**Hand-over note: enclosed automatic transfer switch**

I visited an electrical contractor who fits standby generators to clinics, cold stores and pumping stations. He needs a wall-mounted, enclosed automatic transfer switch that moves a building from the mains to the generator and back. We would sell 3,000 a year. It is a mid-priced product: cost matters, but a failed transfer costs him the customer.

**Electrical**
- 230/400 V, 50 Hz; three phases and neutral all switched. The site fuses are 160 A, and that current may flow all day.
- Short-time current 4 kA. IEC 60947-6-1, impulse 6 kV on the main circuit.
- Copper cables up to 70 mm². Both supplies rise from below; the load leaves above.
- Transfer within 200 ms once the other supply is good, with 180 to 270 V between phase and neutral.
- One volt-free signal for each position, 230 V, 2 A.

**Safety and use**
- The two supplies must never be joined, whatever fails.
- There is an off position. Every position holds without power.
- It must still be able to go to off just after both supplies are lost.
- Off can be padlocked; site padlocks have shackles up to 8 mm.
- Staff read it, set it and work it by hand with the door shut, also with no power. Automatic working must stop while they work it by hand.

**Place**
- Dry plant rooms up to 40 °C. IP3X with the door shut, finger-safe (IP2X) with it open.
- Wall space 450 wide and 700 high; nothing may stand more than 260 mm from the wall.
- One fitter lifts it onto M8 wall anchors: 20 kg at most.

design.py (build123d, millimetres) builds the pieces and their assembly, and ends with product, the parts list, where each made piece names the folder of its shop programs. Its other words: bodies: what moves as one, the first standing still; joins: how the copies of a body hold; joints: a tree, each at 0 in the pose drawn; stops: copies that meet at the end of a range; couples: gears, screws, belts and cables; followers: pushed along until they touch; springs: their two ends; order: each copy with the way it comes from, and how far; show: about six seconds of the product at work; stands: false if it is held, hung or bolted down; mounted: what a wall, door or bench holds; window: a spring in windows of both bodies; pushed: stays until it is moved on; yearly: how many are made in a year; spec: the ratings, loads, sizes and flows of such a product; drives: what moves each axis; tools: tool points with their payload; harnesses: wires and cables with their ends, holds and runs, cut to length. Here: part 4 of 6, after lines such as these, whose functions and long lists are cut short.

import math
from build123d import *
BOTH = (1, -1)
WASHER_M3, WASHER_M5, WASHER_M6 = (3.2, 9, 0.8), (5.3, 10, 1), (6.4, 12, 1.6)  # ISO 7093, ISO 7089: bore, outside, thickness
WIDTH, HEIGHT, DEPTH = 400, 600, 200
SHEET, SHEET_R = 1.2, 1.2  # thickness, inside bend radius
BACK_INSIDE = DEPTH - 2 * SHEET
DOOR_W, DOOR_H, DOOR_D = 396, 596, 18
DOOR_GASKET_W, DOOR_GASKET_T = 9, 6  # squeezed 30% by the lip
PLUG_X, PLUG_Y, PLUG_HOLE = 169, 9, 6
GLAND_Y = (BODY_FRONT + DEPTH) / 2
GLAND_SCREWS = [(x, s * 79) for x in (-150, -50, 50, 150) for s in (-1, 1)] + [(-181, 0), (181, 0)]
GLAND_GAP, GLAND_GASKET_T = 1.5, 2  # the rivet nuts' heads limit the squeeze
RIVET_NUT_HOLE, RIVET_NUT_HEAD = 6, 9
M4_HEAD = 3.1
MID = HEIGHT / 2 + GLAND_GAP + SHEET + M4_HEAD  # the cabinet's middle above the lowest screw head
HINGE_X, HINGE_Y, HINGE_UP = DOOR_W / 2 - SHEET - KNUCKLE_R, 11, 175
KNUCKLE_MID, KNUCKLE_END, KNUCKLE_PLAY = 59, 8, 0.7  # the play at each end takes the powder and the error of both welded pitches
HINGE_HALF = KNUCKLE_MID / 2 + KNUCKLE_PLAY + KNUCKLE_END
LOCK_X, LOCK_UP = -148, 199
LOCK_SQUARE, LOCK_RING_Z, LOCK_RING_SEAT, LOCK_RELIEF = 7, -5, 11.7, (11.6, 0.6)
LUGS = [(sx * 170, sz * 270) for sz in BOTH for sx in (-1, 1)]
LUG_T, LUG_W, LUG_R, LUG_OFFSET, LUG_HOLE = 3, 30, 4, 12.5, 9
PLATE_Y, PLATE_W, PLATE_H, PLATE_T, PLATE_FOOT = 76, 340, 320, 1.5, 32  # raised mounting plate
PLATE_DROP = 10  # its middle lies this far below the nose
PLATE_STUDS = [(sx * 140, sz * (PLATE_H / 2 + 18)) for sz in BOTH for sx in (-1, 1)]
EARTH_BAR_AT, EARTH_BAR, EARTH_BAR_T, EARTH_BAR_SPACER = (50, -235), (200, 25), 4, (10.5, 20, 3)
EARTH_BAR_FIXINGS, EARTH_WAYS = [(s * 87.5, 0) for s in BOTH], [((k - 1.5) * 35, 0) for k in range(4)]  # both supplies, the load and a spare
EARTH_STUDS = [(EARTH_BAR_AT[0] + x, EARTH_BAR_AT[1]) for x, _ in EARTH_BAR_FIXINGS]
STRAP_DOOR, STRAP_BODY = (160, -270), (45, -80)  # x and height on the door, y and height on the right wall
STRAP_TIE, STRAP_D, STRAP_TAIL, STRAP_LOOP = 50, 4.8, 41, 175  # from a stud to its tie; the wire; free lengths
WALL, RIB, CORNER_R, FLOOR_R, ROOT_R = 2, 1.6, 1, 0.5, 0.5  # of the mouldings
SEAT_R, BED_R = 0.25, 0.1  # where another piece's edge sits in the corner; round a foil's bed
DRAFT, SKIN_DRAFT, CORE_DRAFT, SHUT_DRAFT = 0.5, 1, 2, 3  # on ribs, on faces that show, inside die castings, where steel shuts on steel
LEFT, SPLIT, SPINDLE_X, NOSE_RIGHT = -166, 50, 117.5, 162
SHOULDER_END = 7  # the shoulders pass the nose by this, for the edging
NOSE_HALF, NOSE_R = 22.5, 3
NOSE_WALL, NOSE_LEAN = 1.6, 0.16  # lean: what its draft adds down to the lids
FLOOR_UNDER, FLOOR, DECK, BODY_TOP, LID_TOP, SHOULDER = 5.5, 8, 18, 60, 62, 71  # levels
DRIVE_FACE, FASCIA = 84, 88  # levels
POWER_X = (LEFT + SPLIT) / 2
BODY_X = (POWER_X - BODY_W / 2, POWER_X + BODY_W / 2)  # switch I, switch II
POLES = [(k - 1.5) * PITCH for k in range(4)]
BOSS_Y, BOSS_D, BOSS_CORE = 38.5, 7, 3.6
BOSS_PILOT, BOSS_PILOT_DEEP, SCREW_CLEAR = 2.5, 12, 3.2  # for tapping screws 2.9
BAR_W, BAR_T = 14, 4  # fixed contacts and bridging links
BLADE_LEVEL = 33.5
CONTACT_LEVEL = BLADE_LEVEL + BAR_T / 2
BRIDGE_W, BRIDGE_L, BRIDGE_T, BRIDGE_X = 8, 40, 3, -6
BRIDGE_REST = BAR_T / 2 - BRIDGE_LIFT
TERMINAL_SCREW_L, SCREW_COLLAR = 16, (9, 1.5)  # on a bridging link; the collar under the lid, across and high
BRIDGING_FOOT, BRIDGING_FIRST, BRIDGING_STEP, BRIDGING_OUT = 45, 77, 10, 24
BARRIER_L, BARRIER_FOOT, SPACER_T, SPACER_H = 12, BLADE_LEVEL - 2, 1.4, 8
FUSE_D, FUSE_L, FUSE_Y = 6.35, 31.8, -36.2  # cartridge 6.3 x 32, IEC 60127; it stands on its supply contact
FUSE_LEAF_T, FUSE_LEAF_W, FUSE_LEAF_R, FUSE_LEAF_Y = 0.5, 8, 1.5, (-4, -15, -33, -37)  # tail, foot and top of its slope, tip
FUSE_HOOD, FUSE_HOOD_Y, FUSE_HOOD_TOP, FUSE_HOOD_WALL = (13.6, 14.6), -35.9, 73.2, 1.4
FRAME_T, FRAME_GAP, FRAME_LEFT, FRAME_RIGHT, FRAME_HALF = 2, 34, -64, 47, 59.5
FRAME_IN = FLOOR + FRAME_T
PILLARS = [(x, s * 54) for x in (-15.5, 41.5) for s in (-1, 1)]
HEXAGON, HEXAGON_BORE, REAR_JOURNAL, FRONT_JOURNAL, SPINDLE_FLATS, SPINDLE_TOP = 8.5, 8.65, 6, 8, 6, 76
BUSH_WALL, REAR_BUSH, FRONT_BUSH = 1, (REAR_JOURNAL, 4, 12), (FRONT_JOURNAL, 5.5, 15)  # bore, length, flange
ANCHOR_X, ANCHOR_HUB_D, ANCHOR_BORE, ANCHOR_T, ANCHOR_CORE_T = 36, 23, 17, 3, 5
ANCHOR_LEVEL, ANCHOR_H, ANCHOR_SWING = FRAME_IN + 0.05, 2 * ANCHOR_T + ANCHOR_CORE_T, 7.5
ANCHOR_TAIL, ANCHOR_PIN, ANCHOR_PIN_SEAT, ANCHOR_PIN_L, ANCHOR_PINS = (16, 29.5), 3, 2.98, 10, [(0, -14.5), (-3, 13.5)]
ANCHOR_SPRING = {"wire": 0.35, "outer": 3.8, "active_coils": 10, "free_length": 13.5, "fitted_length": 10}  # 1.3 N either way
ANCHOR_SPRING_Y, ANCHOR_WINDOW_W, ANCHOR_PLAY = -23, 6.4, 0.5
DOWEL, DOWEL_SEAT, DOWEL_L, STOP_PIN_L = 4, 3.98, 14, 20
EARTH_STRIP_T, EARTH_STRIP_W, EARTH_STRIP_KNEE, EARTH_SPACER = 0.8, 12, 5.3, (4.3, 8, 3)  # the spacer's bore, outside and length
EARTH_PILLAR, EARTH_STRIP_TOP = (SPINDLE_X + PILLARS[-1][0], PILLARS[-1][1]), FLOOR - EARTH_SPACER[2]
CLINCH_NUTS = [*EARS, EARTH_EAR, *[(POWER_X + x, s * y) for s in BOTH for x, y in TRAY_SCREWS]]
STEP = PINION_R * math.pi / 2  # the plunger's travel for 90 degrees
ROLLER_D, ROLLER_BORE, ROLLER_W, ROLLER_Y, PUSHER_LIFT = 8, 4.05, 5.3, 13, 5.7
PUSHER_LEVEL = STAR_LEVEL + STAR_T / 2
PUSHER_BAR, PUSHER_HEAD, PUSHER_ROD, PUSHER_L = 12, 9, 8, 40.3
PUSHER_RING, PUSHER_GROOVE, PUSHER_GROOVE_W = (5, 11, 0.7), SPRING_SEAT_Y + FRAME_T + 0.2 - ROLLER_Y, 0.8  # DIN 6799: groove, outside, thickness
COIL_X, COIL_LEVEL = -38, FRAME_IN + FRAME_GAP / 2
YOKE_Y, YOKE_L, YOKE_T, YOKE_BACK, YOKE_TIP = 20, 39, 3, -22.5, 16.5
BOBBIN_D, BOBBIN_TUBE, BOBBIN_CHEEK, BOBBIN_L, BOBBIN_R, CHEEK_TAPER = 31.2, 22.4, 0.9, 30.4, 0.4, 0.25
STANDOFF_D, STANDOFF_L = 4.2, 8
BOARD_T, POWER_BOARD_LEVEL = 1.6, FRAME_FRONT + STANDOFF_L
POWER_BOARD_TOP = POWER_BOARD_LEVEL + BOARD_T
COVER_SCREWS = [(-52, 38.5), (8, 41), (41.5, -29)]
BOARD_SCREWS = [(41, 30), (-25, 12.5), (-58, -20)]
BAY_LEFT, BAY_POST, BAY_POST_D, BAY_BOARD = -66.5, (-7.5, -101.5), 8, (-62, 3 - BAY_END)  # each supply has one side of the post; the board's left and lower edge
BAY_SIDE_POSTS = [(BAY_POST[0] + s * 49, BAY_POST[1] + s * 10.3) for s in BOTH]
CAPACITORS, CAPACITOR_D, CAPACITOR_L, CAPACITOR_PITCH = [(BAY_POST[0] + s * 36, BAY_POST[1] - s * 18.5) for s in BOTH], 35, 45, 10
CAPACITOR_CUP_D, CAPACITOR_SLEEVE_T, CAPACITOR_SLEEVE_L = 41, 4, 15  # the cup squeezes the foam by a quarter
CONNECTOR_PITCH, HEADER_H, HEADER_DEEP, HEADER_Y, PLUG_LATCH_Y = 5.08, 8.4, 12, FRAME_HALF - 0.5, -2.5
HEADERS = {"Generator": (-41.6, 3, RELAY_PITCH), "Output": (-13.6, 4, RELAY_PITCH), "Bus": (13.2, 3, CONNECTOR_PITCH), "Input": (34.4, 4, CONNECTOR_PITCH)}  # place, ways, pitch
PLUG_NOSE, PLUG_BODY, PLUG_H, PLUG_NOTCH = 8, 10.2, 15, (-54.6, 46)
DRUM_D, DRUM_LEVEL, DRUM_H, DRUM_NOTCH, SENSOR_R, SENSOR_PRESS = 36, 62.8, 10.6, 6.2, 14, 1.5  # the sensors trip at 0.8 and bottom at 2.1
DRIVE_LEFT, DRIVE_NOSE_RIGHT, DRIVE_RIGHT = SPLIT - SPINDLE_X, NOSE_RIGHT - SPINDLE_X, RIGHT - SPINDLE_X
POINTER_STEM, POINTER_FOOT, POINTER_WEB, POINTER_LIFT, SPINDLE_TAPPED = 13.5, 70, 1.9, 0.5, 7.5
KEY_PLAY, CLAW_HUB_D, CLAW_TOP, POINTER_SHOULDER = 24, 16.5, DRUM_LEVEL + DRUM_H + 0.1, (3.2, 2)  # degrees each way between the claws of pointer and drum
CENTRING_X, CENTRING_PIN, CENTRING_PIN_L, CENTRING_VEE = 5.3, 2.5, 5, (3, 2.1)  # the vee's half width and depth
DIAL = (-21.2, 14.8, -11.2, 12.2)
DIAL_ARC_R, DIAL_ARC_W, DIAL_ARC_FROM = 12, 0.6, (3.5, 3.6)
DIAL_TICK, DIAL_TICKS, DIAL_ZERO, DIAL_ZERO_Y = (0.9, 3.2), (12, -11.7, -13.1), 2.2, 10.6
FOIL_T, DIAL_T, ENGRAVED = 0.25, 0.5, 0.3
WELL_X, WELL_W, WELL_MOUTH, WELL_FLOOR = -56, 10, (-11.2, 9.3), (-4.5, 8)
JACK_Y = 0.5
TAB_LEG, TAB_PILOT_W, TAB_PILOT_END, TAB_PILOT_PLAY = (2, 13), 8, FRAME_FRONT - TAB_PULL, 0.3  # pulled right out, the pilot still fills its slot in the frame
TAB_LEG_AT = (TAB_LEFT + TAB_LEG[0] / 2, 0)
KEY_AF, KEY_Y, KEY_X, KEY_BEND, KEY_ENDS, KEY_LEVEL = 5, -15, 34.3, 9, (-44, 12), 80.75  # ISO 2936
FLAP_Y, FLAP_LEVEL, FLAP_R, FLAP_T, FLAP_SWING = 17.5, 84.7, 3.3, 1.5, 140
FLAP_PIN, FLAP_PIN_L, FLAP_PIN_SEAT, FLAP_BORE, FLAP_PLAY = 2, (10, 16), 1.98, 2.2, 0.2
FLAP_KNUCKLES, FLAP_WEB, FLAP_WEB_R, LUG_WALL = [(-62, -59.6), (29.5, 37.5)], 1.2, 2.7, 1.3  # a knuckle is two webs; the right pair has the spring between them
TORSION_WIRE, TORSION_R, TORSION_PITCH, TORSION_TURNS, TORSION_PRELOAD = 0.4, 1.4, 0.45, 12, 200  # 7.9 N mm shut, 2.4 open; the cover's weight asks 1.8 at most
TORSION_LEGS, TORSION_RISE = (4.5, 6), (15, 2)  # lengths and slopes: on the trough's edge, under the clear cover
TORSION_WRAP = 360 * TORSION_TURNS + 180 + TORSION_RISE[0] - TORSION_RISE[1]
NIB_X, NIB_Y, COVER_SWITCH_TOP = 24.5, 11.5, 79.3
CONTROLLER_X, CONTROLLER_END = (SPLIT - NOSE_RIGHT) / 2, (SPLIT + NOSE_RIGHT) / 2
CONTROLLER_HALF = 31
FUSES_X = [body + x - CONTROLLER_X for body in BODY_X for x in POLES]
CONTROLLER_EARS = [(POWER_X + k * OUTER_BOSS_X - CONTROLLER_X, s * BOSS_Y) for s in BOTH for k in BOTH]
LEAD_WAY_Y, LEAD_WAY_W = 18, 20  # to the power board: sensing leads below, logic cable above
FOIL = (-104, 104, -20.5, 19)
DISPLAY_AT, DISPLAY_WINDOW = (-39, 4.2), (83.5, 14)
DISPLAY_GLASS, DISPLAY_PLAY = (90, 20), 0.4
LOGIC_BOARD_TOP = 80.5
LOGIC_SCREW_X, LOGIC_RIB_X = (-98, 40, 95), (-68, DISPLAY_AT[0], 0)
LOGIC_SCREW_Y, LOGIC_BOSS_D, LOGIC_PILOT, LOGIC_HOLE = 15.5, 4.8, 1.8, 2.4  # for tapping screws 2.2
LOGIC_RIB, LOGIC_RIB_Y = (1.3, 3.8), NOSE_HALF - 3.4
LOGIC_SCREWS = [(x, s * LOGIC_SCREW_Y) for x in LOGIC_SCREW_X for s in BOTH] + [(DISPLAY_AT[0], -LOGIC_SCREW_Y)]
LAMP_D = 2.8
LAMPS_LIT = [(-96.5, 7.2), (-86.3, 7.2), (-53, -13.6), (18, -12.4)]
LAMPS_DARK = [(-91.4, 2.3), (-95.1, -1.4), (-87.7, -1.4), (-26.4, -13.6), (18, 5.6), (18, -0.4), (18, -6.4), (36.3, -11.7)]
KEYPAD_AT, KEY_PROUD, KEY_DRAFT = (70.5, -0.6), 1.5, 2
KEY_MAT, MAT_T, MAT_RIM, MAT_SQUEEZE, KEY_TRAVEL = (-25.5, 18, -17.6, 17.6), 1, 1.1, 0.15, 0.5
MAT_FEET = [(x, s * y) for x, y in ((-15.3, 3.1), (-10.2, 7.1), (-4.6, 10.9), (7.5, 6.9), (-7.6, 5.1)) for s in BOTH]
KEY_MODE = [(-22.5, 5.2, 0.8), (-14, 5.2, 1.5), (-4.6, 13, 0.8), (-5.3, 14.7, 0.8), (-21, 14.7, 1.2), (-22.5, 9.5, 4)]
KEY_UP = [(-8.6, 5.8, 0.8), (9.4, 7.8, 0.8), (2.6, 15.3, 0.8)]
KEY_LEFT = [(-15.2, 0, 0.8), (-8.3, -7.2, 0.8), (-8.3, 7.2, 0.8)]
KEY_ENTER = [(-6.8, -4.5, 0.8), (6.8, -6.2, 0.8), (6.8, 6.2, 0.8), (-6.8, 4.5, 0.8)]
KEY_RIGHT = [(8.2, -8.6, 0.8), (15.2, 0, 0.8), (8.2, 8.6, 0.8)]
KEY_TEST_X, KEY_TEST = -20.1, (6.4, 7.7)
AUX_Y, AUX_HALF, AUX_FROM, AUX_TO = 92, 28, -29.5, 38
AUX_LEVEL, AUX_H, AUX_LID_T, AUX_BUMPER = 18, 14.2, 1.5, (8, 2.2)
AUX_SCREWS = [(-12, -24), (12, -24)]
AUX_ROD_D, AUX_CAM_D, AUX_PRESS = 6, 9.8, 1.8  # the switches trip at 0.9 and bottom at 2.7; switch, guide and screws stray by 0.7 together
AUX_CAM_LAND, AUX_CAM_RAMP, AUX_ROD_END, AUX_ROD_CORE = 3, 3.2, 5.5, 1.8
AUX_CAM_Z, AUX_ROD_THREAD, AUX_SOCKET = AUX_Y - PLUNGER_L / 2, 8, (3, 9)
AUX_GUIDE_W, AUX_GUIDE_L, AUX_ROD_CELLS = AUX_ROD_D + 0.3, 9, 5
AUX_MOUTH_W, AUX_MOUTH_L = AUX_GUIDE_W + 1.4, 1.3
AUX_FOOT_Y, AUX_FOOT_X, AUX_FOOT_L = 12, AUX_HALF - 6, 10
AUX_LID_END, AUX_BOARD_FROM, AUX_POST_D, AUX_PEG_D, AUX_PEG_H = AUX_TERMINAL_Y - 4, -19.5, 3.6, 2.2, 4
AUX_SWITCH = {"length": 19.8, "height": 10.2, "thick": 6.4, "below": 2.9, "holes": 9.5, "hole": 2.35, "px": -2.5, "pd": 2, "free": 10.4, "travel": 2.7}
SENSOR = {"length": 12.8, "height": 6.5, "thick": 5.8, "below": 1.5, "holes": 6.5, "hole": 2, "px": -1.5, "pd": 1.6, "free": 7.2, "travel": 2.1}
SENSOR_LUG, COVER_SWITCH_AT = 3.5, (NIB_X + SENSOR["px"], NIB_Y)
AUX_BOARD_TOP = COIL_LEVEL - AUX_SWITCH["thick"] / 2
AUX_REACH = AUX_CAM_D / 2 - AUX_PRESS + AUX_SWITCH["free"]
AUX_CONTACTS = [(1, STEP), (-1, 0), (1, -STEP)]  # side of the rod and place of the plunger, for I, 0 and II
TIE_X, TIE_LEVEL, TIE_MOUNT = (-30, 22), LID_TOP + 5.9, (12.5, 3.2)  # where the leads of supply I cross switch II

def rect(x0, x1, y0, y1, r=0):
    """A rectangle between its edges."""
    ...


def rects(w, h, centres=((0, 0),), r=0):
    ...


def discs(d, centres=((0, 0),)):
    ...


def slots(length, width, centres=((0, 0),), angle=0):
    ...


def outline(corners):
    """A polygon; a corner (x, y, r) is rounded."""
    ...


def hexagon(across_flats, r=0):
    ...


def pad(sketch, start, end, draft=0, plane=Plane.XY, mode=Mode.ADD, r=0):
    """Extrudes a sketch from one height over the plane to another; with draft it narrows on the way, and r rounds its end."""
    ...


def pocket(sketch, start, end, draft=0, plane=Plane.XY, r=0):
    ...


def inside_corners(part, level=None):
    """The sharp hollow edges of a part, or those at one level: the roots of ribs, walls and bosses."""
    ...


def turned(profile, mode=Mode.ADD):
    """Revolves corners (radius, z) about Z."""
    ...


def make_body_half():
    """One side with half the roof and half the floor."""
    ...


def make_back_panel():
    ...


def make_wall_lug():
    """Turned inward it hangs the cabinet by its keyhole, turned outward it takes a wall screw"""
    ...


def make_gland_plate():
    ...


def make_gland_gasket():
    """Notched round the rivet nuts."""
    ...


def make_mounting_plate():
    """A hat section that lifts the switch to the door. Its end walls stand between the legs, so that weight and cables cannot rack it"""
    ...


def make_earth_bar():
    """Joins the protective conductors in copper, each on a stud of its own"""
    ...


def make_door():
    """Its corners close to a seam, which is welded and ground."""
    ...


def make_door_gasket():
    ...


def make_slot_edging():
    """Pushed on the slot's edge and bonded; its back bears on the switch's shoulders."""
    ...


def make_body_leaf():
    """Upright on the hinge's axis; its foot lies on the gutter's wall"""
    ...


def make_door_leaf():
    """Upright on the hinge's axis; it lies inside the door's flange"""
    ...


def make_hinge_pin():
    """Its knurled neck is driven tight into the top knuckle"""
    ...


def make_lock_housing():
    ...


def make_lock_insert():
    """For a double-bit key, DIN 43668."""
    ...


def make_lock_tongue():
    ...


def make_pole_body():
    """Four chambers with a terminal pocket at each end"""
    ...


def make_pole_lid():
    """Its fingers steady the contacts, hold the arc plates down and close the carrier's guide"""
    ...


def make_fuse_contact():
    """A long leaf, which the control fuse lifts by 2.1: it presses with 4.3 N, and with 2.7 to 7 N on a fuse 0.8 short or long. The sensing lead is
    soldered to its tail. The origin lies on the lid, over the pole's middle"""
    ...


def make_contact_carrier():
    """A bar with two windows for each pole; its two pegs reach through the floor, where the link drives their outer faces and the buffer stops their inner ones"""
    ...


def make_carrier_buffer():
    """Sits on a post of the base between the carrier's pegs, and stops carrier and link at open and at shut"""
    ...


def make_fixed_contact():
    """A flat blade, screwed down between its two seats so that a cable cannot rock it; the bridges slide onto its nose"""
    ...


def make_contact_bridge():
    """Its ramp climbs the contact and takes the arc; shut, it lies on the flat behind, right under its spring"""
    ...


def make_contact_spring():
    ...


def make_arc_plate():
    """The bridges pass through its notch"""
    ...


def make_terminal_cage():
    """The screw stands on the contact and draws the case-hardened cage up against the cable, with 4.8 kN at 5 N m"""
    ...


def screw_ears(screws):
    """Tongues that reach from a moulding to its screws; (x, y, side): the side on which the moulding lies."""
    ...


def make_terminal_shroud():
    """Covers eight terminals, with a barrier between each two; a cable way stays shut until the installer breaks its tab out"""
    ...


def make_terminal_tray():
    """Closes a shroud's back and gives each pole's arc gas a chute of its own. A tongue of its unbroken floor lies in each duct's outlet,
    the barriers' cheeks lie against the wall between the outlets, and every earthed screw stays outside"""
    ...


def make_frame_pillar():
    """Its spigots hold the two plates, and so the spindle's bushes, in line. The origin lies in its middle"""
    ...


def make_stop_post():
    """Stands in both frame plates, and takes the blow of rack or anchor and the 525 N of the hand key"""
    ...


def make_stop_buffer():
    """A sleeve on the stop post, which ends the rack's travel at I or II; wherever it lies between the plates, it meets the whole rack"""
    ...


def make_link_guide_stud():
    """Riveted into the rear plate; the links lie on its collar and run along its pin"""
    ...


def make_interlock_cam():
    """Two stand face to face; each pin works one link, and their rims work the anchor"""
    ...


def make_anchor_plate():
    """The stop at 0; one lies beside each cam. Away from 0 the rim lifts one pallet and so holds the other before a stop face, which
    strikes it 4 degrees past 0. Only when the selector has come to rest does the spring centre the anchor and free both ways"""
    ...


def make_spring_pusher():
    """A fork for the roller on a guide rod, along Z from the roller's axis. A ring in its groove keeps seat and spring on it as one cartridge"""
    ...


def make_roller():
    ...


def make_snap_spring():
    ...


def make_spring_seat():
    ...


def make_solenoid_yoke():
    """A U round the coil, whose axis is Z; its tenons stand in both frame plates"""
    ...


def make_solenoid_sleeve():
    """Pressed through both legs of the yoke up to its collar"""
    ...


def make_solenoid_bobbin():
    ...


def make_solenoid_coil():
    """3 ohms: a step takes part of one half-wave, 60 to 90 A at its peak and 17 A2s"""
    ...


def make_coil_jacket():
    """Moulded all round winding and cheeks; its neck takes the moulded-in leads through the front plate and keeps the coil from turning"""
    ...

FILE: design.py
def cover_spring_path():
    """The wire's middle line, from the leg on the trough's edge to the leg under the clear cover. The origin lies on the hinge."""
    length = TORSION_PITCH * TORSION_WRAP / 360
    with BuildLine() as path:
        Line((TORSION_R, -TORSION_LEGS[0]), (TORSION_R, 0))
        coil = Helix(TORSION_PITCH, length, TORSION_R)
        PolarLine(coil @ 1, TORSION_LEGS[1], 90 + TORSION_WRAP)
    return path.wire().moved(Plane.YZ.offset((sum(FLAP_KNUCKLES[1]) - length) / 2).location * Rot(0, 0, -90 - TORSION_RISE[0]))


def make_cover_spring():
    """Holds the lifted cover up, so that it cannot drop to automatic while a hand is on the key"""
    path = cover_spring_path()
    with BuildPart() as spring:
        with BuildSketch(Plane(path @ 0, z_dir=path % 0)):
            Circle(TORSION_WIRE / 2)
        sweep(path=path)
    return spring.part


def dial_marks(inset=0):
    """Ticks for I and II, a ring for 0, and the arcs between them."""
    with BuildSketch() as marks:
        Circle(DIAL_ARC_R - inset)
        Circle(DIAL_ARC_R - DIAL_ARC_W + inset, mode=Mode.SUBTRACT)
        add([rects(2 * (DIAL_ARC_FROM[0] + inset), 3 * DIAL_ARC_R), rects(3 * DIAL_ARC_R, 2 * (DIAL_ARC_FROM[1] + inset))], mode=Mode.SUBTRACT)
        split(bisect_by=Plane.XZ, keep=Keep.BOTTOM)
        add(rects(*[size - 2 * inset for size in DIAL_TICK], [(x, 0) for x in DIAL_TICKS]))
        add(discs(DIAL_ZERO - 2 * inset, [(0, DIAL_ZERO_Y)]))
        add(discs(DIAL_ZERO - 2 * (DIAL_ARC_W - inset), [(0, DIAL_ZERO_Y)]), mode=Mode.SUBTRACT)
    return marks.sketch


def make_dial_plate():
    x0, x1, y0, y1 = DIAL
    with BuildPart() as dial:
        pad(rect(x0 + 0.1, x1 - 0.1, y0 + 0.1, y1 - 0.1, 0.5), 0, DIAL_T)
        pocket(discs(POINTER_STEM + 1), 0, DIAL_T)
        pocket(dial_marks(), DIAL_T, DIAL_T - ENGRAVED)
    return dial.part


CAPACITOR_PLACES = [Pos(*at) * Rot(0, 0, angle) for at, angle in zip(CAPACITORS, (180, 0))]


def capacitor_pins(d):
    return discs(d, [(s * CAPACITOR_PITCH / 2, 0) for s in BOTH])


def make_capacitor_sleeve():
    """Beds the free end of a storage capacitor in its cup of the base"""
    middle = (CAPACITOR_D + CAPACITOR_CUP_D) / 2
    with BuildPart() as sleeve:
        pad(discs(middle + CAPACITOR_SLEEVE_T), 0, CAPACITOR_SLEEVE_L)
        pocket(discs(middle - CAPACITOR_SLEEVE_T), 0, CAPACITOR_SLEEVE_L)
    return sleeve.part


def make_power_board():
    """Supply, sensing, coil switches and relays"""
    with BuildPart() as board:
        pad(rect(BAY_BOARD[0], FRAME_RIGHT, BAY_BOARD[1], HEADER_Y, 2), 0, BOARD_T)
        pocket(discs(FRONT_JOURNAL + 4), 0, BOARD_T)
        pocket(discs(SCREW_CLEAR, [*COVER_SCREWS, *BOARD_SCREWS, BAY_POST, *BAY_SIDE_POSTS]), 0, BOARD_T)
        pocket(rects(*[size + 2.4 for size in TAB_LEG], [TAB_LEG_AT], 1), 0, BOARD_T)
        for place in CAPACITOR_PLACES:
            pocket(capacitor_pins(2).moved(place), 0, BOARD_T)
    return board.part


# ---------------------------------------------------------------- auxiliary contacts

AUX_PLACES = [(side * AUX_REACH, y - side * AUX_SWITCH["px"], side) for side, y in AUX_CONTACTS]
AUX_PEGS = [(x, y + s * AUX_SWITCH["holes"] / 2) for x, y, _ in AUX_PLACES for s in BOTH]


def auxiliary_openings():
    """Before the terminals, the way in for the rod's cam, the rod's guide and its mouth; each with the height of its sill and its draft."""
    seat = AUX_BOARD_TOP - BOARD_T - AUX_LEVEL
    return [(rects(2 * (AUX_HALF - WALL) - 2, 6, [(0, AUX_TO)]), seat + BOARD_T, SHUT_DRAFT), (rects(AUX_CAM_D + 1.1, 6, [(0, AUX_TO)]), seat, SHUT_DRAFT),
            (rect(-AUX_GUIDE_W / 2, AUX_GUIDE_W / 2, AUX_FROM - 1, AUX_FROM + AUX_GUIDE_L + WALL), WALL + 1, DRAFT),
            (rect(-AUX_MOUTH_W / 2, AUX_MOUTH_W / 2, AUX_FROM - 3, AUX_FROM + AUX_MOUTH_L), WALL + 1, SHUT_DRAFT)]


def make_auxiliary_housing():
    """Its pegs carry the board and three changeover switches beside the rod"""
    seat, peg = AUX_BOARD_TOP - BOARD_T - AUX_LEVEL, AUX_BOARD_TOP + AUX_PEG_H - AUX_LEVEL
    with BuildPart() as housing:
        pad(rect(-AUX_HALF, AUX_HALF, AUX_FROM, AUX_TO, 1.5), AUX_H, 0, DRAFT)
        pocket(rect(WALL - AUX_HALF, AUX_HALF - WALL, AUX_FROM + WALL, AUX_TO - WALL, CORNER_R), AUX_H, WALL, DRAFT)
        pad(slots(8, 6.4, [(x, y - 0.8) for x, y in AUX_SCREWS], 90), WALL, AUX_H, DRAFT)
        pad(rect(-AUX_GUIDE_W / 2 - RIB, AUX_GUIDE_W / 2 + RIB, AUX_FROM + 0.5, AUX_FROM + AUX_GUIDE_L, CORNER_R), WALL, AUX_H, DRAFT)  # guides the rod against the switches' push
        pad(slots(2 * AUX_FOOT_X, SPACER_T, [(0, AUX_LID_END)]), WALL, seat, DRAFT)  # bears the board under the screwdriver
        pad(discs(AUX_POST_D, AUX_PEGS), WALL, seat, DRAFT)
        pad(rects(2 * AUX_FOOT_X, RIB, [(0, AUX_FOOT_Y)]), 0, -AUX_LEVEL, DRAFT)  # foot on the mounting plate
        pad(rects(RIB, AUX_FOOT_L, [(s * AUX_FOOT_X, AUX_FOOT_Y) for s in BOTH]), 0, -AUX_LEVEL, DRAFT)
        fillet(inside_corners(housing.part), ROOT_R)
        pad(discs(AUX_PEG_D, AUX_PEGS), seat, peg)
        pad(discs(AUX_PEG_D, AUX_PEGS), peg, peg + 0.8, 20)
        for opening, sill, draft in auxiliary_openings():
            pocket(opening, AUX_H, sill, draft, r=FLOOR_R)
        pocket(discs(SCREW_CLEAR + 0.05, AUX_SCREWS), AUX_H, 0, DRAFT)
    return housing.part


def make_auxiliary_board():
    """Joins the three switches to their nine terminals"""
    half, way = AUX_HALF - WALL - 0.4, AUX_CAM_D / 2 + 0.2
    with BuildPart() as board:
        pad(rect(-half, half, AUX_BOARD_FROM, AUX_TO - WALL - 0.4, 1), 0, BOARD_T)
        pocket(rect(-way, way, AUX_FROM, STEP + AUX_ROD_END + 2, 1), 0, BOARD_T)  # the rod's cam runs here
        pocket(discs(AUX_SWITCH["hole"] + 0.15, AUX_PEGS), 0, BOARD_T)
    return board.part


def make_auxiliary_lid():
    with BuildPart() as lid:
        pad(rect(-AUX_HALF, AUX_HALF, AUX_FROM, AUX_LID_END, 1.5), 0, AUX_LID_T)
        pocket(discs(SCREW_CLEAR, AUX_SCREWS), 0, AUX_LID_T)
    return lid.part


def make_auxiliary_rod():
    """A ribbed stem with a round cam, screwed into the plunger by its hexagon socket"""
    r, tip, top = AUX_ROD_D / 2, -AUX_ROD_THREAD, AUX_CAM_Z + AUX_ROD_END
    land = [(AUX_CAM_D / 2, AUX_CAM_Z - s * AUX_CAM_LAND / 2) for s in BOTH]
    stem = land[0][1] - AUX_CAM_RAMP
    pitch = (stem - WALL) / AUX_ROD_CELLS
    cells = [(k * (r + WALL / 2), WALL / 2 + (n + 0.5) * pitch) for k in BOTH for n in range(AUX_ROD_CELLS)]
    with BuildPart() as rod:
        turned([(0, tip), (2, tip), (2.5, tip + 0.5), (2.5, 0), (r, 0), (r, stem), *land, (r - 0.36, top), (0, top)])
        for s in BOTH:
            pocket(rects(2 * r, pitch - WALL, cells, CORNER_R), s * r, s * WALL / 2, SKIN_DRAFT, Plane.XZ, ROOT_R)
        pocket(hexagon(AUX_SOCKET[0] + 0.2), top, top - AUX_SOCKET[1], DRAFT)
        pocket(discs(AUX_ROD_CORE), tip, WALL / 2, DRAFT)
    return rod.part


# ---------------------------------------------------------------- controller

def key_outlines(grow=0):
    with BuildSketch() as keys:
        for corners in (KEY_MODE, KEY_UP):
            for s in BOTH:
                add(outline([(x, s * y, r) for x, y, r in corners]))
        for corners in (KEY_LEFT, KEY_ENTER, KEY_RIGHT):
            add(outline(corners))
        add(slots(KEY_TEST[1], KEY_TEST[0], [(KEY_TEST_X, 0)], 90))
        if grow:
            offset(amount=grow)
    return keys.sketch


def mat_outline(grow=0):
    x0, x1, y0, y1 = KEY_MAT
    return rect(x0 - grow, x1 + grow, y0 - grow, y1 + grow, 2 + grow)


def fascia_openings(lamp):
    with BuildSketch() as openings:
        add(rects(*DISPLAY_WINDOW, [DISPLAY_AT], 0.4))
        add(discs(lamp, LAMPS_LIT + LAMPS_DARK))
        add(key_outlines(0.08).moved(Pos(*KEYPAD_AT)))
    return openings.sketch


def fuse_hoods(inset=0):
    return rects(*[size - 2 * inset for size in FUSE_HOOD], [(x, FUSE_HOOD_Y) for x in FUSES_X], NOSE_R - inset)


def controller_hollow():
    """The room under shoulders and nose, and the leads' ways to the power board. A cross wall closes the end over switch I"""
    shoulder, face, half = SHOULDER - LID_TOP - WALL, FASCIA - LID_TOP - WALL, CONTROLLER_HALF - WALL
    with BuildPart() as hollow:
        pad(rects(2 * (CONTROLLER_END - NOSE_WALL), 2 * half, r=CORNER_R), 0, shoulder, SKIN_DRAFT, r=FLOOR_R)
        pad(rects(2 * (CONTROLLER_END - NOSE_WALL), 2 * (NOSE_HALF + NOSE_LEAN - NOSE_WALL), r=CORNER_R), 0, face, SKIN_DRAFT, r=FLOOR_R)
        pad(rects(6, LEAD_WAY_W, [(CONTROLLER_END, s * LEAD_WAY_Y) for s in BOTH]), 0, shoulder, SHUT_DRAFT, r=CORNER_R)
        pad(fuse_hoods(FUSE_HOOD_WALL), 0, FUSE_HOOD_TOP - LID_TOP - NOSE_WALL, SKIN_DRAFT, r=FLOOR_R)
        pad(rects(FUSE_LEAF_W + 1.6, 5 * WALL, [(x, -CONTROLLER_HALF) for x in FUSES_X]), 0, SHOULDER - LID_TOP - FUSE_HOOD_WALL, SKIN_DRAFT, r=FLOOR_R)
        pad(rect(WALL - CONTROLLER_END - SHOULDER_END, -CONTROLLER_END, -half, half, CORNER_R), 0, shoulder, SKIN_DRAFT, r=FLOOR_R)
        pad(rects(*[size + 2 * DISPLAY_PLAY for size in DISPLAY_GLASS], [DISPLAY_AT], ROOT_R), face, face + DISPLAY_PLAY, SHUT_DRAFT, r=SEAT_R)
    return hollow.part


def make_controller_housing():
    shoulder, face, board = SHOULDER - LID_TOP, FASCIA - LID_TOP, LOGIC_BOARD_TOP - LID_TOP
    nose = NOSE_HALF + NOSE_LEAN
    with BuildPart() as housing:
        pad(rect(-CONTROLLER_END - NOSE_LEAN, CONTROLLER_END, -nose, nose), 0, face, SKIN_DRAFT)
        fillet(housing.edges().group_by(Axis.Z)[-1].sort_by(Axis.Y)[-1], NOSE_R)
        fillet(housing.edges().group_by(Axis.Z)[-1].sort_by(Axis.Y)[0], 0.8)
        pad(rect(-CONTROLLER_END - SHOULDER_END, CONTROLLER_END, -CONTROLLER_HALF, CONTROLLER_HALF, WALL), 0, shoulder, SKIN_DRAFT)
        pad(screw_ears([(x, y, -math.copysign(1, y)) for x, y in CONTROLLER_EARS]), 0, WALL, SKIN_DRAFT)
        fillet(inside_corners(housing.part), ROOT_R)
        pad(fuse_hoods(), 0, FUSE_HOOD_TOP - LID_TOP, SKIN_DRAFT, r=CORNER_R)  # over the control fuses
        add(controller_hollow(), mode=Mode.SUBTRACT)
        pad(mat_outline(0.3).moved(Pos(*KEYPAD_AT)), face - WALL, board + MAT_T - MAT_SQUEEZE, SKIN_DRAFT)  # clamps the keypad's rim
        pocket(mat_outline(-MAT_RIM).moved(Pos(*KEYPAD_AT)), board + MAT_T - MAT_SQUEEZE, face - WALL, SKIN_DRAFT)
        pad(discs(LOGIC_BOSS_D, LOGIC_SCREWS), face - WALL, board, SKIN_DRAFT)
        pad(rects(*LOGIC_RIB, [(x, s * LOGIC_RIB_Y) for x in LOGIC_SCREW_X + LOGIC_RIB_X for s in BOTH]), face - WALL, board, DRAFT)  # tie the bosses, and bear the board
        fillet(inside_corners(housing.part).filter_by_position(Axis.Z, board, face), SEAT_R)
        pocket(discs(LOGIC_PILOT, LOGIC_SCREWS), board, face - WALL)
        pocket(rect(*FOIL, 0.6), face, face - FOIL_T, r=BED_R)
        pocket(fascia_openings(LAMP_D - 0.06), face - WALL, face)
        pocket(discs(SCREW_CLEAR, CONTROLLER_EARS), 0, WALL)
    return housing.part


def make_fascia_foil():
    x0, x1, y0, y1 = FOIL
    with BuildPart() as foil:
        pad(rect(x0 + 0.2, x1 - 0.2, y0 + 0.2, y1 - 0.2, 0.5), 0, FOIL_T)
        pocket(fascia_openings(LAMP_D + 0.2), 0, FOIL_T)
    return foil.part


def make_keypad():
    """Eight keys on the web of one mat; carbon on their backs bridges the combs of the logic board."""
    with BuildPart() as keypad:
        pad(key_outlines(), MAT_T, FASCIA + KEY_PROUD - LOGIC_BOARD_TOP, KEY_DRAFT)
        fillet(keypad.edges().group_by(Axis.Z)[-1], 0.4)
        pad(mat_outline(), 0, MAT_T)
        pocket(mat_outline(-MAT_RIM), 0, KEY_TRAVEL)
        pad(discs(1, MAT_FEET), 0, KEY_TRAVEL)
    return keypad.part


def make_logic_board():
    with BuildPart() as board:
        pad(rects(2 * CONTROLLER_END - 7, 2 * NOSE_HALF - 6, r=2), 0, BOARD_T)
        pocket(discs(LOGIC_HOLE, LOGIC_SCREWS), 0, BOARD_T)
    return board.part


# ---------------------------------------------------------------- bought parts

def pan_screw(d, length, head_d, head_h, pointed=False):
    """ISO 7045, or a pointed tapping screw."""
    tip = [(0.1 * d, -length), (d / 2, 0.8 * d - length)] if pointed else [(0.39 * d, -length), (d / 2, 0.11 * d - length)]
    with BuildPart() as screw:
        turned([(0, -length), *tip, (d / 2, 0), (head_d / 2, 0), (head_d / 2, 0.72 * head_h, 0.45 * head_h), (0.22 * head_d, head_h), (0, head_h)])
        for w, h in ((0.55, 0.14), (0.14, 0.55)):
            pocket(rects(w * head_d, h * head_d), head_h, 0.35 * head_h, 5)
    return screw.part


def make_pointer_screw():
    """M2.5 x 6 under a shoulder, on which the pointer turns."""
    d, high = POINTER_SHOULDER
    with BuildPart() as screw:
        turned([(0, -6), (1, -6), (1.25, -5.75), (1.25, 0), (d / 2, 0), (d / 2, high), (2.25, high), (2.25, high + 2.5, 0.25), (0, high + 2.5)])
        pocket(hexagon(2), high + 2.5, high + 1.1)
    return screw.part


def make_centring_pin():
    r = CENTRING_PIN / 2
    with BuildPart() as pin:
        pad(discs(CENTRING_PIN), 0, CENTRING_PIN_L - r)
        with Locations((0, 0, CENTRING_PIN_L - r)):
            Sphere(r)
    return pin.part


def make_pusher_ring():
    groove, outside, thick = PUSHER_RING
    with BuildPart() as clip:
        add(ring(*PUSHER_RING))
        pocket(rect(0, outside, -0.41 * groove, 0.41 * groove), 0, thick)
    return clip.part


def make_control_fuse():
    cap, tube = FUSE_D / 2, FUSE_D / 2 - 0.25
    end = [(0, 0), (cap, 0, 0.4), (cap, 6), (tube, 6)]
    with BuildPart() as fuse:
        turned(end + [(r, FUSE_L - z, *rounding) for r, z, *rounding in end[::-1]])
    return fuse.part


def make_clinch_stud():
    """Its ribbed neck cuts into the bar's hole; the ribs are drawn plain"""
    with BuildPart() as stud:
        turned([(0, -1.8), (6.25, -1.8), (6.25, 0), (4.05, 0), (4.05, 3), (4, 3.5), (4, 24.3), (3.3, 25), (0, 25)])
    return stud.part


def make_slim_head_screw():
    """M4 x 8; its head keeps 4 of air to the power board's live parts."""
    with BuildPart() as screw:
        turned([(0, -8), (1.6, -8), (2, -7.6), (2, 0), (4, 0), (4, 0.9, 0.4), (0, 0.9)])
        pocket(hexagon(2), 0.9, -1)
    return screw.part


def set_screw_m8(length):
    with BuildPart() as screw:
        turned([(0, -length), (3.4, -length), (4, 0.6 - length), (4, 0), (0, 0)])
        pocket(hexagon(4), 0, -0.39 * length)
    return screw.part


def make_lug_bolt():
    with BuildPart() as bolt:
        pad(hexagon(13), 0, 5.3)
        turned([(0, -16), (3.4, -16), (4, -15.4), (4, 0), (0, 0)])
    return bolt.part


def ring(bore, outside, thick):
    with BuildPart() as washer:
        pad(discs(outside), 0, thick)
        pocket(discs(bore), 0, thick)
    return washer.part


def dowel(d, length):
    with BuildPart() as pin:
        pad(discs(d), 0, length)
        chamfer(pin.edges().filter_by(GeomType.CIRCLE), d / 10)
    return pin.part


def coiled_pin(d, length, wall=0.25):
    """Drawn as its seat closes it."""
    r = d / 2
    with BuildPart() as pin:
        turned([(r - wall, 0), (r - 0.1, 0), (r, 0.5), (r, length - 0.5), (r - 0.1, length), (r - wall, length)])
    return pin.part


def flanged_bush(bore, length, flange):
    """ISO 3547, lined with PTFE; the flange seats on Z = 0."""
    r, end = bore / 2, BUSH_WALL - length
    with BuildPart() as bush:
        turned([(r, end), (r + BUSH_WALL - 0.2, end), (r + BUSH_WALL, end + 0.6), (r + BUSH_WALL, 0), (flange / 2, 0), (flange / 2, BUSH_WALL), (r, BUSH_WALL, 0.9)])
    return bush.part


def flange_nut(d, across_flats, flange):
    """DIN 6923, serrated."""
    with BuildPart() as nut:
        pad(hexagon(across_flats), 0, d)
        turned([(0, 0), (flange / 2, 0), (flange / 2, 1.1), (across_flats / 2 - 0.1, 2.2), (0, 2.2)])
        pocket(discs(d), 0, d)
    return nut.part


def weld_stud(d, length, flange):
    """ISO 13918 PT."""
    with BuildPart() as stud:
        turned([(0, 0), (flange / 2, 0), (flange / 2, 1), (0.45 * d, 1), (0.45 * d, 2), (d / 2, 2), (d / 2, length - 0.7), (d / 2 - 0.7, length), (0, length)])
    return stud.part


def make_lock_nut():
    with BuildPart() as nut:
        pad(hexagon(27), 0, 3)
        pocket(discs(22), 0, 3)
    return nut.part


def make_lock_o_ring():
    with BuildPart() as o_ring:
        Torus(6.5, 0.75)
    return o_ring.part


def make_rivet_nut():
    r = RIVET_NUT_HOLE / 2
    with BuildPart() as nut:
        turned([(2, GLAND_GAP), (RIVET_NUT_HEAD / 2, GLAND_GAP), (RIVET_NUT_HEAD / 2, 0), (r, 0), (r, -9.6), (r - 0.4, -10), (2, -10)])
    return nut.part


def make_clinch_nut():
    with BuildPart() as nut:
        turned([(3, -0.9), (4.35, -0.9), (4.35, 0), (5.5, 0), (5.5, 4), (3, 4)])
    return nut.part


def make_door_plug():
    r = PLUG_HOLE / 2
    with BuildPart() as plug:
        turned([(0, 1.8), (2.2, 1.8, 5), (4.25, 0.5), (4.25, 0), (r - 0.05, 0), (r - 0.05, -SHEET), (r + 0.35, -SHEET - 0.5), (r - 0.5, -6), (r - 1.1, -6), (r - 1.1, 0), (0, 0)])
        pocket(rects(8, 1.1), -0.8, -6)
        pocket(rects(1.1, 8), -0.8, -6)
    return plug.part


def make_tie_mount():
    side, high = TIE_MOUNT
    with BuildPart() as mount:
        pad(rects(side, side, r=1), 0, 1)
        pad(rects(6, 4), 1, high)
        pocket(rects(3.2, side), 1, high - 0.9)
    return mount.part


def make_lid_bumper():
    """Keeps an auxiliary switch down on its pegs."""
    with BuildPart() as bumper:
        pad(discs(AUX_BUMPER[0]), 0, -AUX_BUMPER[1], 18)
    return bumper.part


def make_screw_terminal():
    """Three ways; the wires enter from +Y."""
    poles = [k * CONNECTOR_PITCH for k in (-1, 0, 1)]
    with BuildPart() as terminal:
        pad(outline([(4, 0), (4, 6.4), (2.6, 10), (-3.2, 10), (-3.6, 6.4), (-3.6, 0)]), -1.5 * CONNECTOR_PITCH, 1.5 * CONNECTOR_PITCH, plane=Plane.YZ)
        pocket(discs(3.8, [(x, 0) for x in poles]), 10, 8.2)
        pocket(rects(2.4, 3.2, [(x, 3.6) for x in poles]), -4, 2.4, plane=Plane.XZ)
    return terminal.part


def make_hex_key():
    with BuildPart() as key:
        with BuildLine():
            FilletPolyline((KEY_ENDS[0], KEY_Y), (KEY_X, KEY_Y), (KEY_X, KEY_ENDS[1]), radius=KEY_BEND)
        with BuildSketch(Plane.YZ.offset(KEY_ENDS[0])):
            with Locations((KEY_Y, 0)):
                RegularPolygon(KEY_AF / 2, 6, major_radius=False, rotation=30)
        sweep()
    return key.part


def microswitch_case(size, lugs=False):
    """The origin lies between the fixing holes, in the middle of the thickness; the plunger points to +Y."""
    top, half = size["height"] - size["below"], size["thick"] / 2
    with BuildPart() as case:
        pad(rect(-size["length"] / 2, size["length"] / 2, -size["below"], top, 0.4), -half, half)
        pocket(discs(size["hole"], [(s * size["holes"] / 2, 0) for s in BOTH]), -half, half)
        pocket(discs(size["pd"] + 0.1, [(size["px"], 0)]), -top, 2 + size["travel"] - top, plane=Plane.XZ)
        if lugs:
            pad(rects(0.5, SENSOR_LUG, [(k * CONNECTOR_PITCH, -size["below"] - SENSOR_LUG / 2) for k in (-1, 0, 1)]), -0.6, 0.6)
    return case.part


def microswitch_plunger(size):
    with BuildPart() as plunger:
        pad(discs(size["pd"], [(size["px"], 0)]), 2 + size["below"] - size["height"], -size["free"], plane=Plane.XZ)
        fillet(plunger.edges().group_by(Axis.Y)[-1], size["pd"] / 3)
    return plunger.part


def make_display():
    with BuildPart() as display:
        pad(rects(*DISPLAY_GLASS), 0, FASCIA - WALL - LOGIC_BOARD_TOP)
    return display.part


def make_light_pipe():
    with BuildPart() as pipe:
        pad(discs(LAMP_D), 0, -6)
        fillet(pipe.edges().group_by(Axis.Z)[-1], 0.3)
    return pipe.part


def make_capacitor():
    with BuildPart() as can:
        pad(discs(CAPACITOR_D), 0, CAPACITOR_L)
        fillet(can.edges().filter_by(GeomType.CIRCLE), 1)
        pad(capacitor_pins(1.9), 0, -4)
    return can.part


def make_jack_body():
    top = SHOULDER - POWER_BOARD_TOP - 0.2
    with BuildPart() as jack:
        pad(rect(-WELL_W / 2, WELL_W / 2, WELL_FLOOR[0] - JACK_Y, WELL_FLOOR[1] - JACK_Y), 0, top)
        pocket(discs(2.6), top, top - 12)
    return jack.part


def control_header(ways, pitch):
    """Its mouth lies on Y = 0; the plug latches in the slot of its roof."""
    nose = (ways - 1) * pitch + CONNECTOR_PITCH
    with BuildPart() as header:
        pad(rects(nose + 2, HEADER_DEEP, [(0, -HEADER_DEEP / 2)]), 0, HEADER_H)
        pocket(rects(nose + 0.1, 2 * PLUG_NOSE), 0.95, HEADER_H - 0.95)
        pocket(rects(nose - 2, 2.1, [(0, PLUG_LATCH_Y)]), HEADER_H - 1, HEADER_H)
    return header.part


def control_plug(ways, pitch):
    """Its tall body comes right up to the header's mouth."""
    poles, roof = [(k - (ways - 1) / 2) * pitch for k in range(ways)], HEADER_H - 1
    with BuildPart() as plug:
        pad(rects((ways - 1) * pitch + CONNECTOR_PITCH, 2 * PLUG_NOSE), 1, roof)
        pad(rects(ways * pitch, PLUG_BODY, [(0, PLUG_BODY / 2)]), 0, PLUG_H)
        pad(outline([(PLUG_LATCH_Y - 1, roof), (PLUG_LATCH_Y + 0.6, roof + 0.4), (PLUG_LATCH_Y + 1, roof)]), -2, 2, plane=Plane.YZ)
        pocket(discs(3.6, [(x, PLUG_BODY / 2) for x in poles]), PLUG_H, PLUG_H - 3)
        pocket(rects(3, 4, [(x, 4.5) for x in poles]), -PLUG_BODY, -3, plane=Plane.XZ)
    return plug.part


# ---------------------------------------------------------------- places

def front(x=0, y=0, up=0):
    """Faces the operator, y behind the door's face and up above the cabinet's middle."""
    return Pos(x, y, MID + up) * Rot(90, 0, 0)


def on_plate(x=0, up=0, level=0):
    return front(x, PLATE_Y - level, up)


def in_drive(x=0, up=0, level=0):
    return on_plate(SPINDLE_X + x, up, level)


def point(place):
    return [round(v, 3) for v in place.position]


FLIP = Rot(180, 0, 0)
UPRIGHT = {1: Rot(-90, 0, 0), -1: Rot(90, 0, 0)}  # a piece's Z up, or down
HALF_TURN = {1: Rot(0, 0, 0), -1: Rot(0, 0, 180)}
OVER = {1: Rot(0, 0, 0), -1: FLIP}

ROOFS = [Pos(0, GLAND_Y, MID + s * HEIGHT / 2) * OVER[s] for s in BOTH]
HINGES = [Pos(HINGE_X, HINGE_Y, MID + s * HINGE_UP) for s in BOTH]
LOCKS = [front(LOCK_X, 0, s * LOCK_UP) for s in BOTH]
STRAP_STUDS = [front(STRAP_DOOR[0], SHEET, STRAP_DOOR[1]) * FLIP, Pos(WIDTH / 2 - SHEET, STRAP_BODY[0], MID + STRAP_BODY[1]) * Rot(0, -90, 0)]

STRAP_TIES = [Pos(0, 0, s * STRAP_TIE) * stud * Rot(0, 0, angle) for s, stud, angle in zip(BOTH, STRAP_STUDS, (90, 0))]
POLE_X = [body + x for body in BODY_X for x in POLES]
TERMINALS = [(x, s) for x in POLE_X for s in BOTH]  # load above, supply below
BRIDGES = [on_plate(x + BRIDGE_X, 0, CONTACT_LEVEL + s * BRIDGE_REST) * OVER[s] for x, s in TERMINALS]
SNAP_SPRINGS = [in_drive(0, s * (ROLLER_Y + PUSHER_HEAD), PUSHER_LEVEL) * UPRIGHT[s] for s in BOTH]
SOLENOIDS = [in_drive(COIL_X, s * YOKE_Y, COIL_LEVEL) * UPRIGHT[s] for s in BOTH]
BOBBIN_START = (YOKE_L - BOBBIN_L) / 2
SENSOR_PLACES = [Rot(0, 0, a) * Pos(-SENSOR["px"], SENSOR_R) for a in (180, -90, 0)]  # I, 0, II
SENSORS = [in_drive(level=POWER_BOARD_TOP + SENSOR["below"]) * place * Rot(90, 0, 0) for place in SENSOR_PLACES]
COVER_SWITCH = in_drive(*COVER_SWITCH_AT, COVER_SWITCH_TOP - SENSOR["height"] + SENSOR["below"]) * Rot(0, 0, 180) * Rot(90, 0, 0)
AUX_SWITCHES = [in_drive(COIL_X + x, AUX_Y + y, COIL_LEVEL) * Rot(0, 0, 90 * side) for x, y, side in AUX_PLACES]
CONNECTORS = {name: in_drive(x, HEADER_Y, POWER_BOARD_TOP) for name, (x, _, _) in HEADERS.items()}
EARTH_BAR_PLACE = front(EARTH_BAR_AT[0], BACK_INSIDE - EARTH_BAR_SPACER[2], EARTH_BAR_AT[1])
ANCHOR = in_drive(ANCHOR_X, 0, ANCHOR_LEVEL)
ANCHOR_SPRING_PLACE = in_drive(ANCHOR_X - ANCHOR_SPRING["fitted_length"] / 2, ANCHOR_SPRING_Y, FRAME_IN) * Rot(0, 90, 0)
BRIDGING = [on_plate(POWER_X + x, BRIDGING_FOOT, BLADE_LEVEL + BAR_T) for x in POLES]
LID_SCREWS = [(x, s * BOSS_Y) for x in BODY_X for s in BOTH]
FRAME_SCREWS = [*[in_drive(x, up, FLOOR_UNDER) * FLIP for x, up in PILLARS[:-1]], on_plate(*EARTH_PILLAR, EARTH_STRIP_TOP - EARTH_STRIP_T) * FLIP]
FLAP_PINS = [in_drive(x, FLAP_Y, FLAP_LEVEL) * Rot(0, 90, 0) for x in (DRIVE_LEFT + 0.5, DRIVE_NOSE_RIGHT - 0.4 - FLAP_PIN_L[1])]
TORSION_TIPS = [in_drive(0, FLAP_Y, FLAP_LEVEL) * Pos(cover_spring_path() @ end) for end in (0, 1)]
HANG = Pos(0, 0, 0.03 - KNUCKLE_PLAY)  # the door rests on the middle knuckles


if __name__ == "__main__":
    body_half, wall_lug, gland_plate, gland_gasket = make_body_half(), make_wall_lug(), make_gland_plate(), make_gland_gasket()
    body_leaf, door_leaf, hinge_pin = make_body_leaf(), make_door_leaf(), make_hinge_pin()
    lock_housing, lock_insert, lock_tongue = make_lock_housing(), make_lock_insert(), make_lock_tongue()
    pole_body, pole_lid, carrier, shroud = make_pole_body(), make_pole_lid(), make_contact_carrier(), make_terminal_shroud()
    fixed_contact, bridge, contact_spring = make_fixed_contact(), make_contact_bridge(), make_contact_spring()
    arc_plate, cage, m8x16, m8x20 = make_arc_plate(), make_terminal_cage(), set_screw_m8(TERMINAL_SCREW_L), set_screw_m8(TERMINAL_SCREW_L + BAR_T)
    pillar, cam, pusher, roller = make_frame_pillar(), make_interlock_cam(), make_spring_pusher(), make_roller()
    stop_post, stop_buffer, carrier_buffer = make_stop_post(), make_stop_buffer(), make_carrier_buffer()
    snap_spring, spring_seat, guide_stud, coil_jacket = make_snap_spring(), make_spring_seat(), make_link_guide_stud(), make_coil_jacket()
    yoke, sleeve, bobbin, coil = make_solenoid_yoke(), make_solenoid_sleeve(), make_solenoid_bobbin(), make_solenoid_coil()
    rivet_nut, clinch_nut, lug_bolt, door_plug = make_rivet_nut(), make_clinch_nut(), make_lug_bolt(), make_door_plug()
    lock_nut, o_ring, light_pipe, capacitor = make_lock_nut(), make_lock_o_ring(), make_light_pipe(), make_capacitor()
    stud_m8, stud_m6, nut_m8, nut_m6 = weld_stud(8, 16, 9), weld_stud(6, 12, 7.5), flange_nut(8, 13, 17.9), flange_nut(6, 10, 14.2)
    m3x8, m4x8, m4x12 = pan_screw(3, 8, 5.6, 2.4), pan_screw(4, 8, 8, M4_HEAD), pan_screw(4, 12, 8, M4_HEAD)
    m5x10, m6x12 = pan_screw(5, 10, 9.5, 3.7), pan_screw(6, 12, 12, 4.6)
    st22x6, st29x13 = pan_screw(2.2, 6.5, 4.2, 1.8, True), pan_screw(2.9, 13, 5.5, 2.4, True)
    st29x22, st42x13 = pan_screw(2.9, 22, 5.5, 2.4, True), pan_screw(4.2, 13, 8, 3.5, True)
    washer_m5, washer_m6, standoff = ring(*WASHER_M5), ring(*WASHER_M6), ring(3, STANDOFF_D, STANDOFF_L)
    pin_4x14, slim_screw = dowel(DOWEL, DOWEL_L), make_slim_head_screw()
    sensor, sensor_plunger = microswitch_case(SENSOR), microswitch_plunger(SENSOR)
    aux_switch, aux_plunger, lid_bumper = microswitch_case(AUX_SWITCH), microswitch_plunger(AUX_SWITCH), make_lid_bumper()
    screw_terminal, capacitor_sleeve, tie_mount = make_screw_terminal(), make_capacitor_sleeve(), make_tie_mount()
    tray, fuse, fuse_contact, anchor_plate = make_terminal_tray(), make_control_fuse(), make_fuse_contact(), make_anchor_plate()
    clinch_stud, pusher_ring, anchor_pin, bar_spacer = make_clinch_stud(), make_pusher_ring(), coiled_pin(ANCHOR_PIN, ANCHOR_PIN_L, 0.55), ring(*EARTH_BAR_SPACER)
    m6x10, st29x9 = pan_screw(6, 10, 12, 4.6), pan_screw(2.9, 9.5, 5.5, 2.4, True)

    assembly = Compound(children=[
        *[front(y=DEPTH) * HALF_TURN[s] * body_half for s in BOTH],  # Body half
        front(y=DEPTH - SHEET) * make_back_panel(),  # Back panel-1
        *[front(x, BACK_INSIDE, up - PLATE_DROP) * stud_m8 for x, up in PLATE_STUDS],  # Plate stud
        *[front(x, BACK_INSIDE, up) * stud_m8 for x, up in EARTH_STUDS],  # Earth stud
        *[front(x, BACK_INSIDE, up) * bar_spacer for x, up in EARTH_STUDS],  # Earth bar spacer
        EARTH_BAR_PLACE * make_earth_bar(),  # Earth bar-1
        *[EARTH_BAR_PLACE * Pos(*at) * clinch_stud for at in EARTH_WAYS],  # Earth bar stud
        *[EARTH_BAR_PLACE * Pos(*at, EARTH_BAR_T) * nut_m8 for at in EARTH_BAR_FIXINGS + EARTH_WAYS],  # Earth nut
        *[place * stud_m6 for place in STRAP_STUDS],  # Earth strap stud
        *[place * Pos(0, 0, 2) * nut_m6 for place in STRAP_STUDS],  # Earth strap nut
        *[place * tie_mount for place in STRAP_TIES],  # Earth strap mount
        *[front(x, DEPTH - SHEET, up) * HALF_TURN[1 if up > 0 else -1] * Rot(0, 180, 0) * wall_lug for x, up in LUGS],  # Wall lug
        *[front(x, DEPTH - SHEET + LUG_T, up) * FLIP * lug_bolt for x, up in LUGS],  # Lug bolt
        *[front(x, BACK_INSIDE, up) * nut_m8 for x, up in LUGS],  # Lug nut
        *[roof * Pos(x, y) * rivet_nut for roof in ROOFS for x, y in GLAND_SCREWS],  # Rivet nut
        *[roof * Pos(0, 0, GLAND_GAP - GLAND_GASKET_T) * gland_gasket for roof in ROOFS],  # Gland gasket
        *[roof * Pos(0, 0, GLAND_GAP) * gland_plate for roof in ROOFS],  # Gland plate
        *[roof * Pos(x, y, GLAND_GAP + SHEET) * m4x12 for roof in ROOFS for x, y in GLAND_SCREWS],  # Gland screw
        on_plate(up=-PLATE_DROP) * make_mounting_plate(),  # Mounting plate-1
        *[on_plate(x, up, -PLATE_T) * FLIP * clinch_nut for x, up in CLINCH_NUTS],  # Clinch nut
        *[front(x, BACK_INSIDE - PLATE_T, up - PLATE_DROP) * nut_m8 for x, up in PLATE_STUDS],  # Plate nut

        front() * make_door(),  # Door-1
        front(y=SHEET + DOOR_GASKET_T) * make_door_gasket(),  # Door gasket-1
        front() * make_slot_edging(),  # Slot edging-1
        *[Pos(s * PLUG_X, PLUG_Y, MID + DOOR_H / 2) * door_plug for s in BOTH],  # Door plug
        *[hinge * body_leaf for hinge in HINGES],  # Body leaf
        *[hinge * HANG * door_leaf for hinge in HINGES],  # Door leaf
        *[hinge * HANG * Pos(0, 0, HINGE_HALF) * hinge_pin for hinge in HINGES],  # Hinge pin
        *[lock * lock_housing for lock in LOCKS],  # Lock housing
        *[lock * Pos(0, 0, -SHEET) * FLIP * lock_nut for lock in LOCKS],  # Lock nut
        *[lock * lock_insert for lock in LOCKS],  # Lock insert
        *[lock * Pos(0, 0, LOCK_RING_Z) * o_ring for lock in LOCKS],  # Lock O-ring
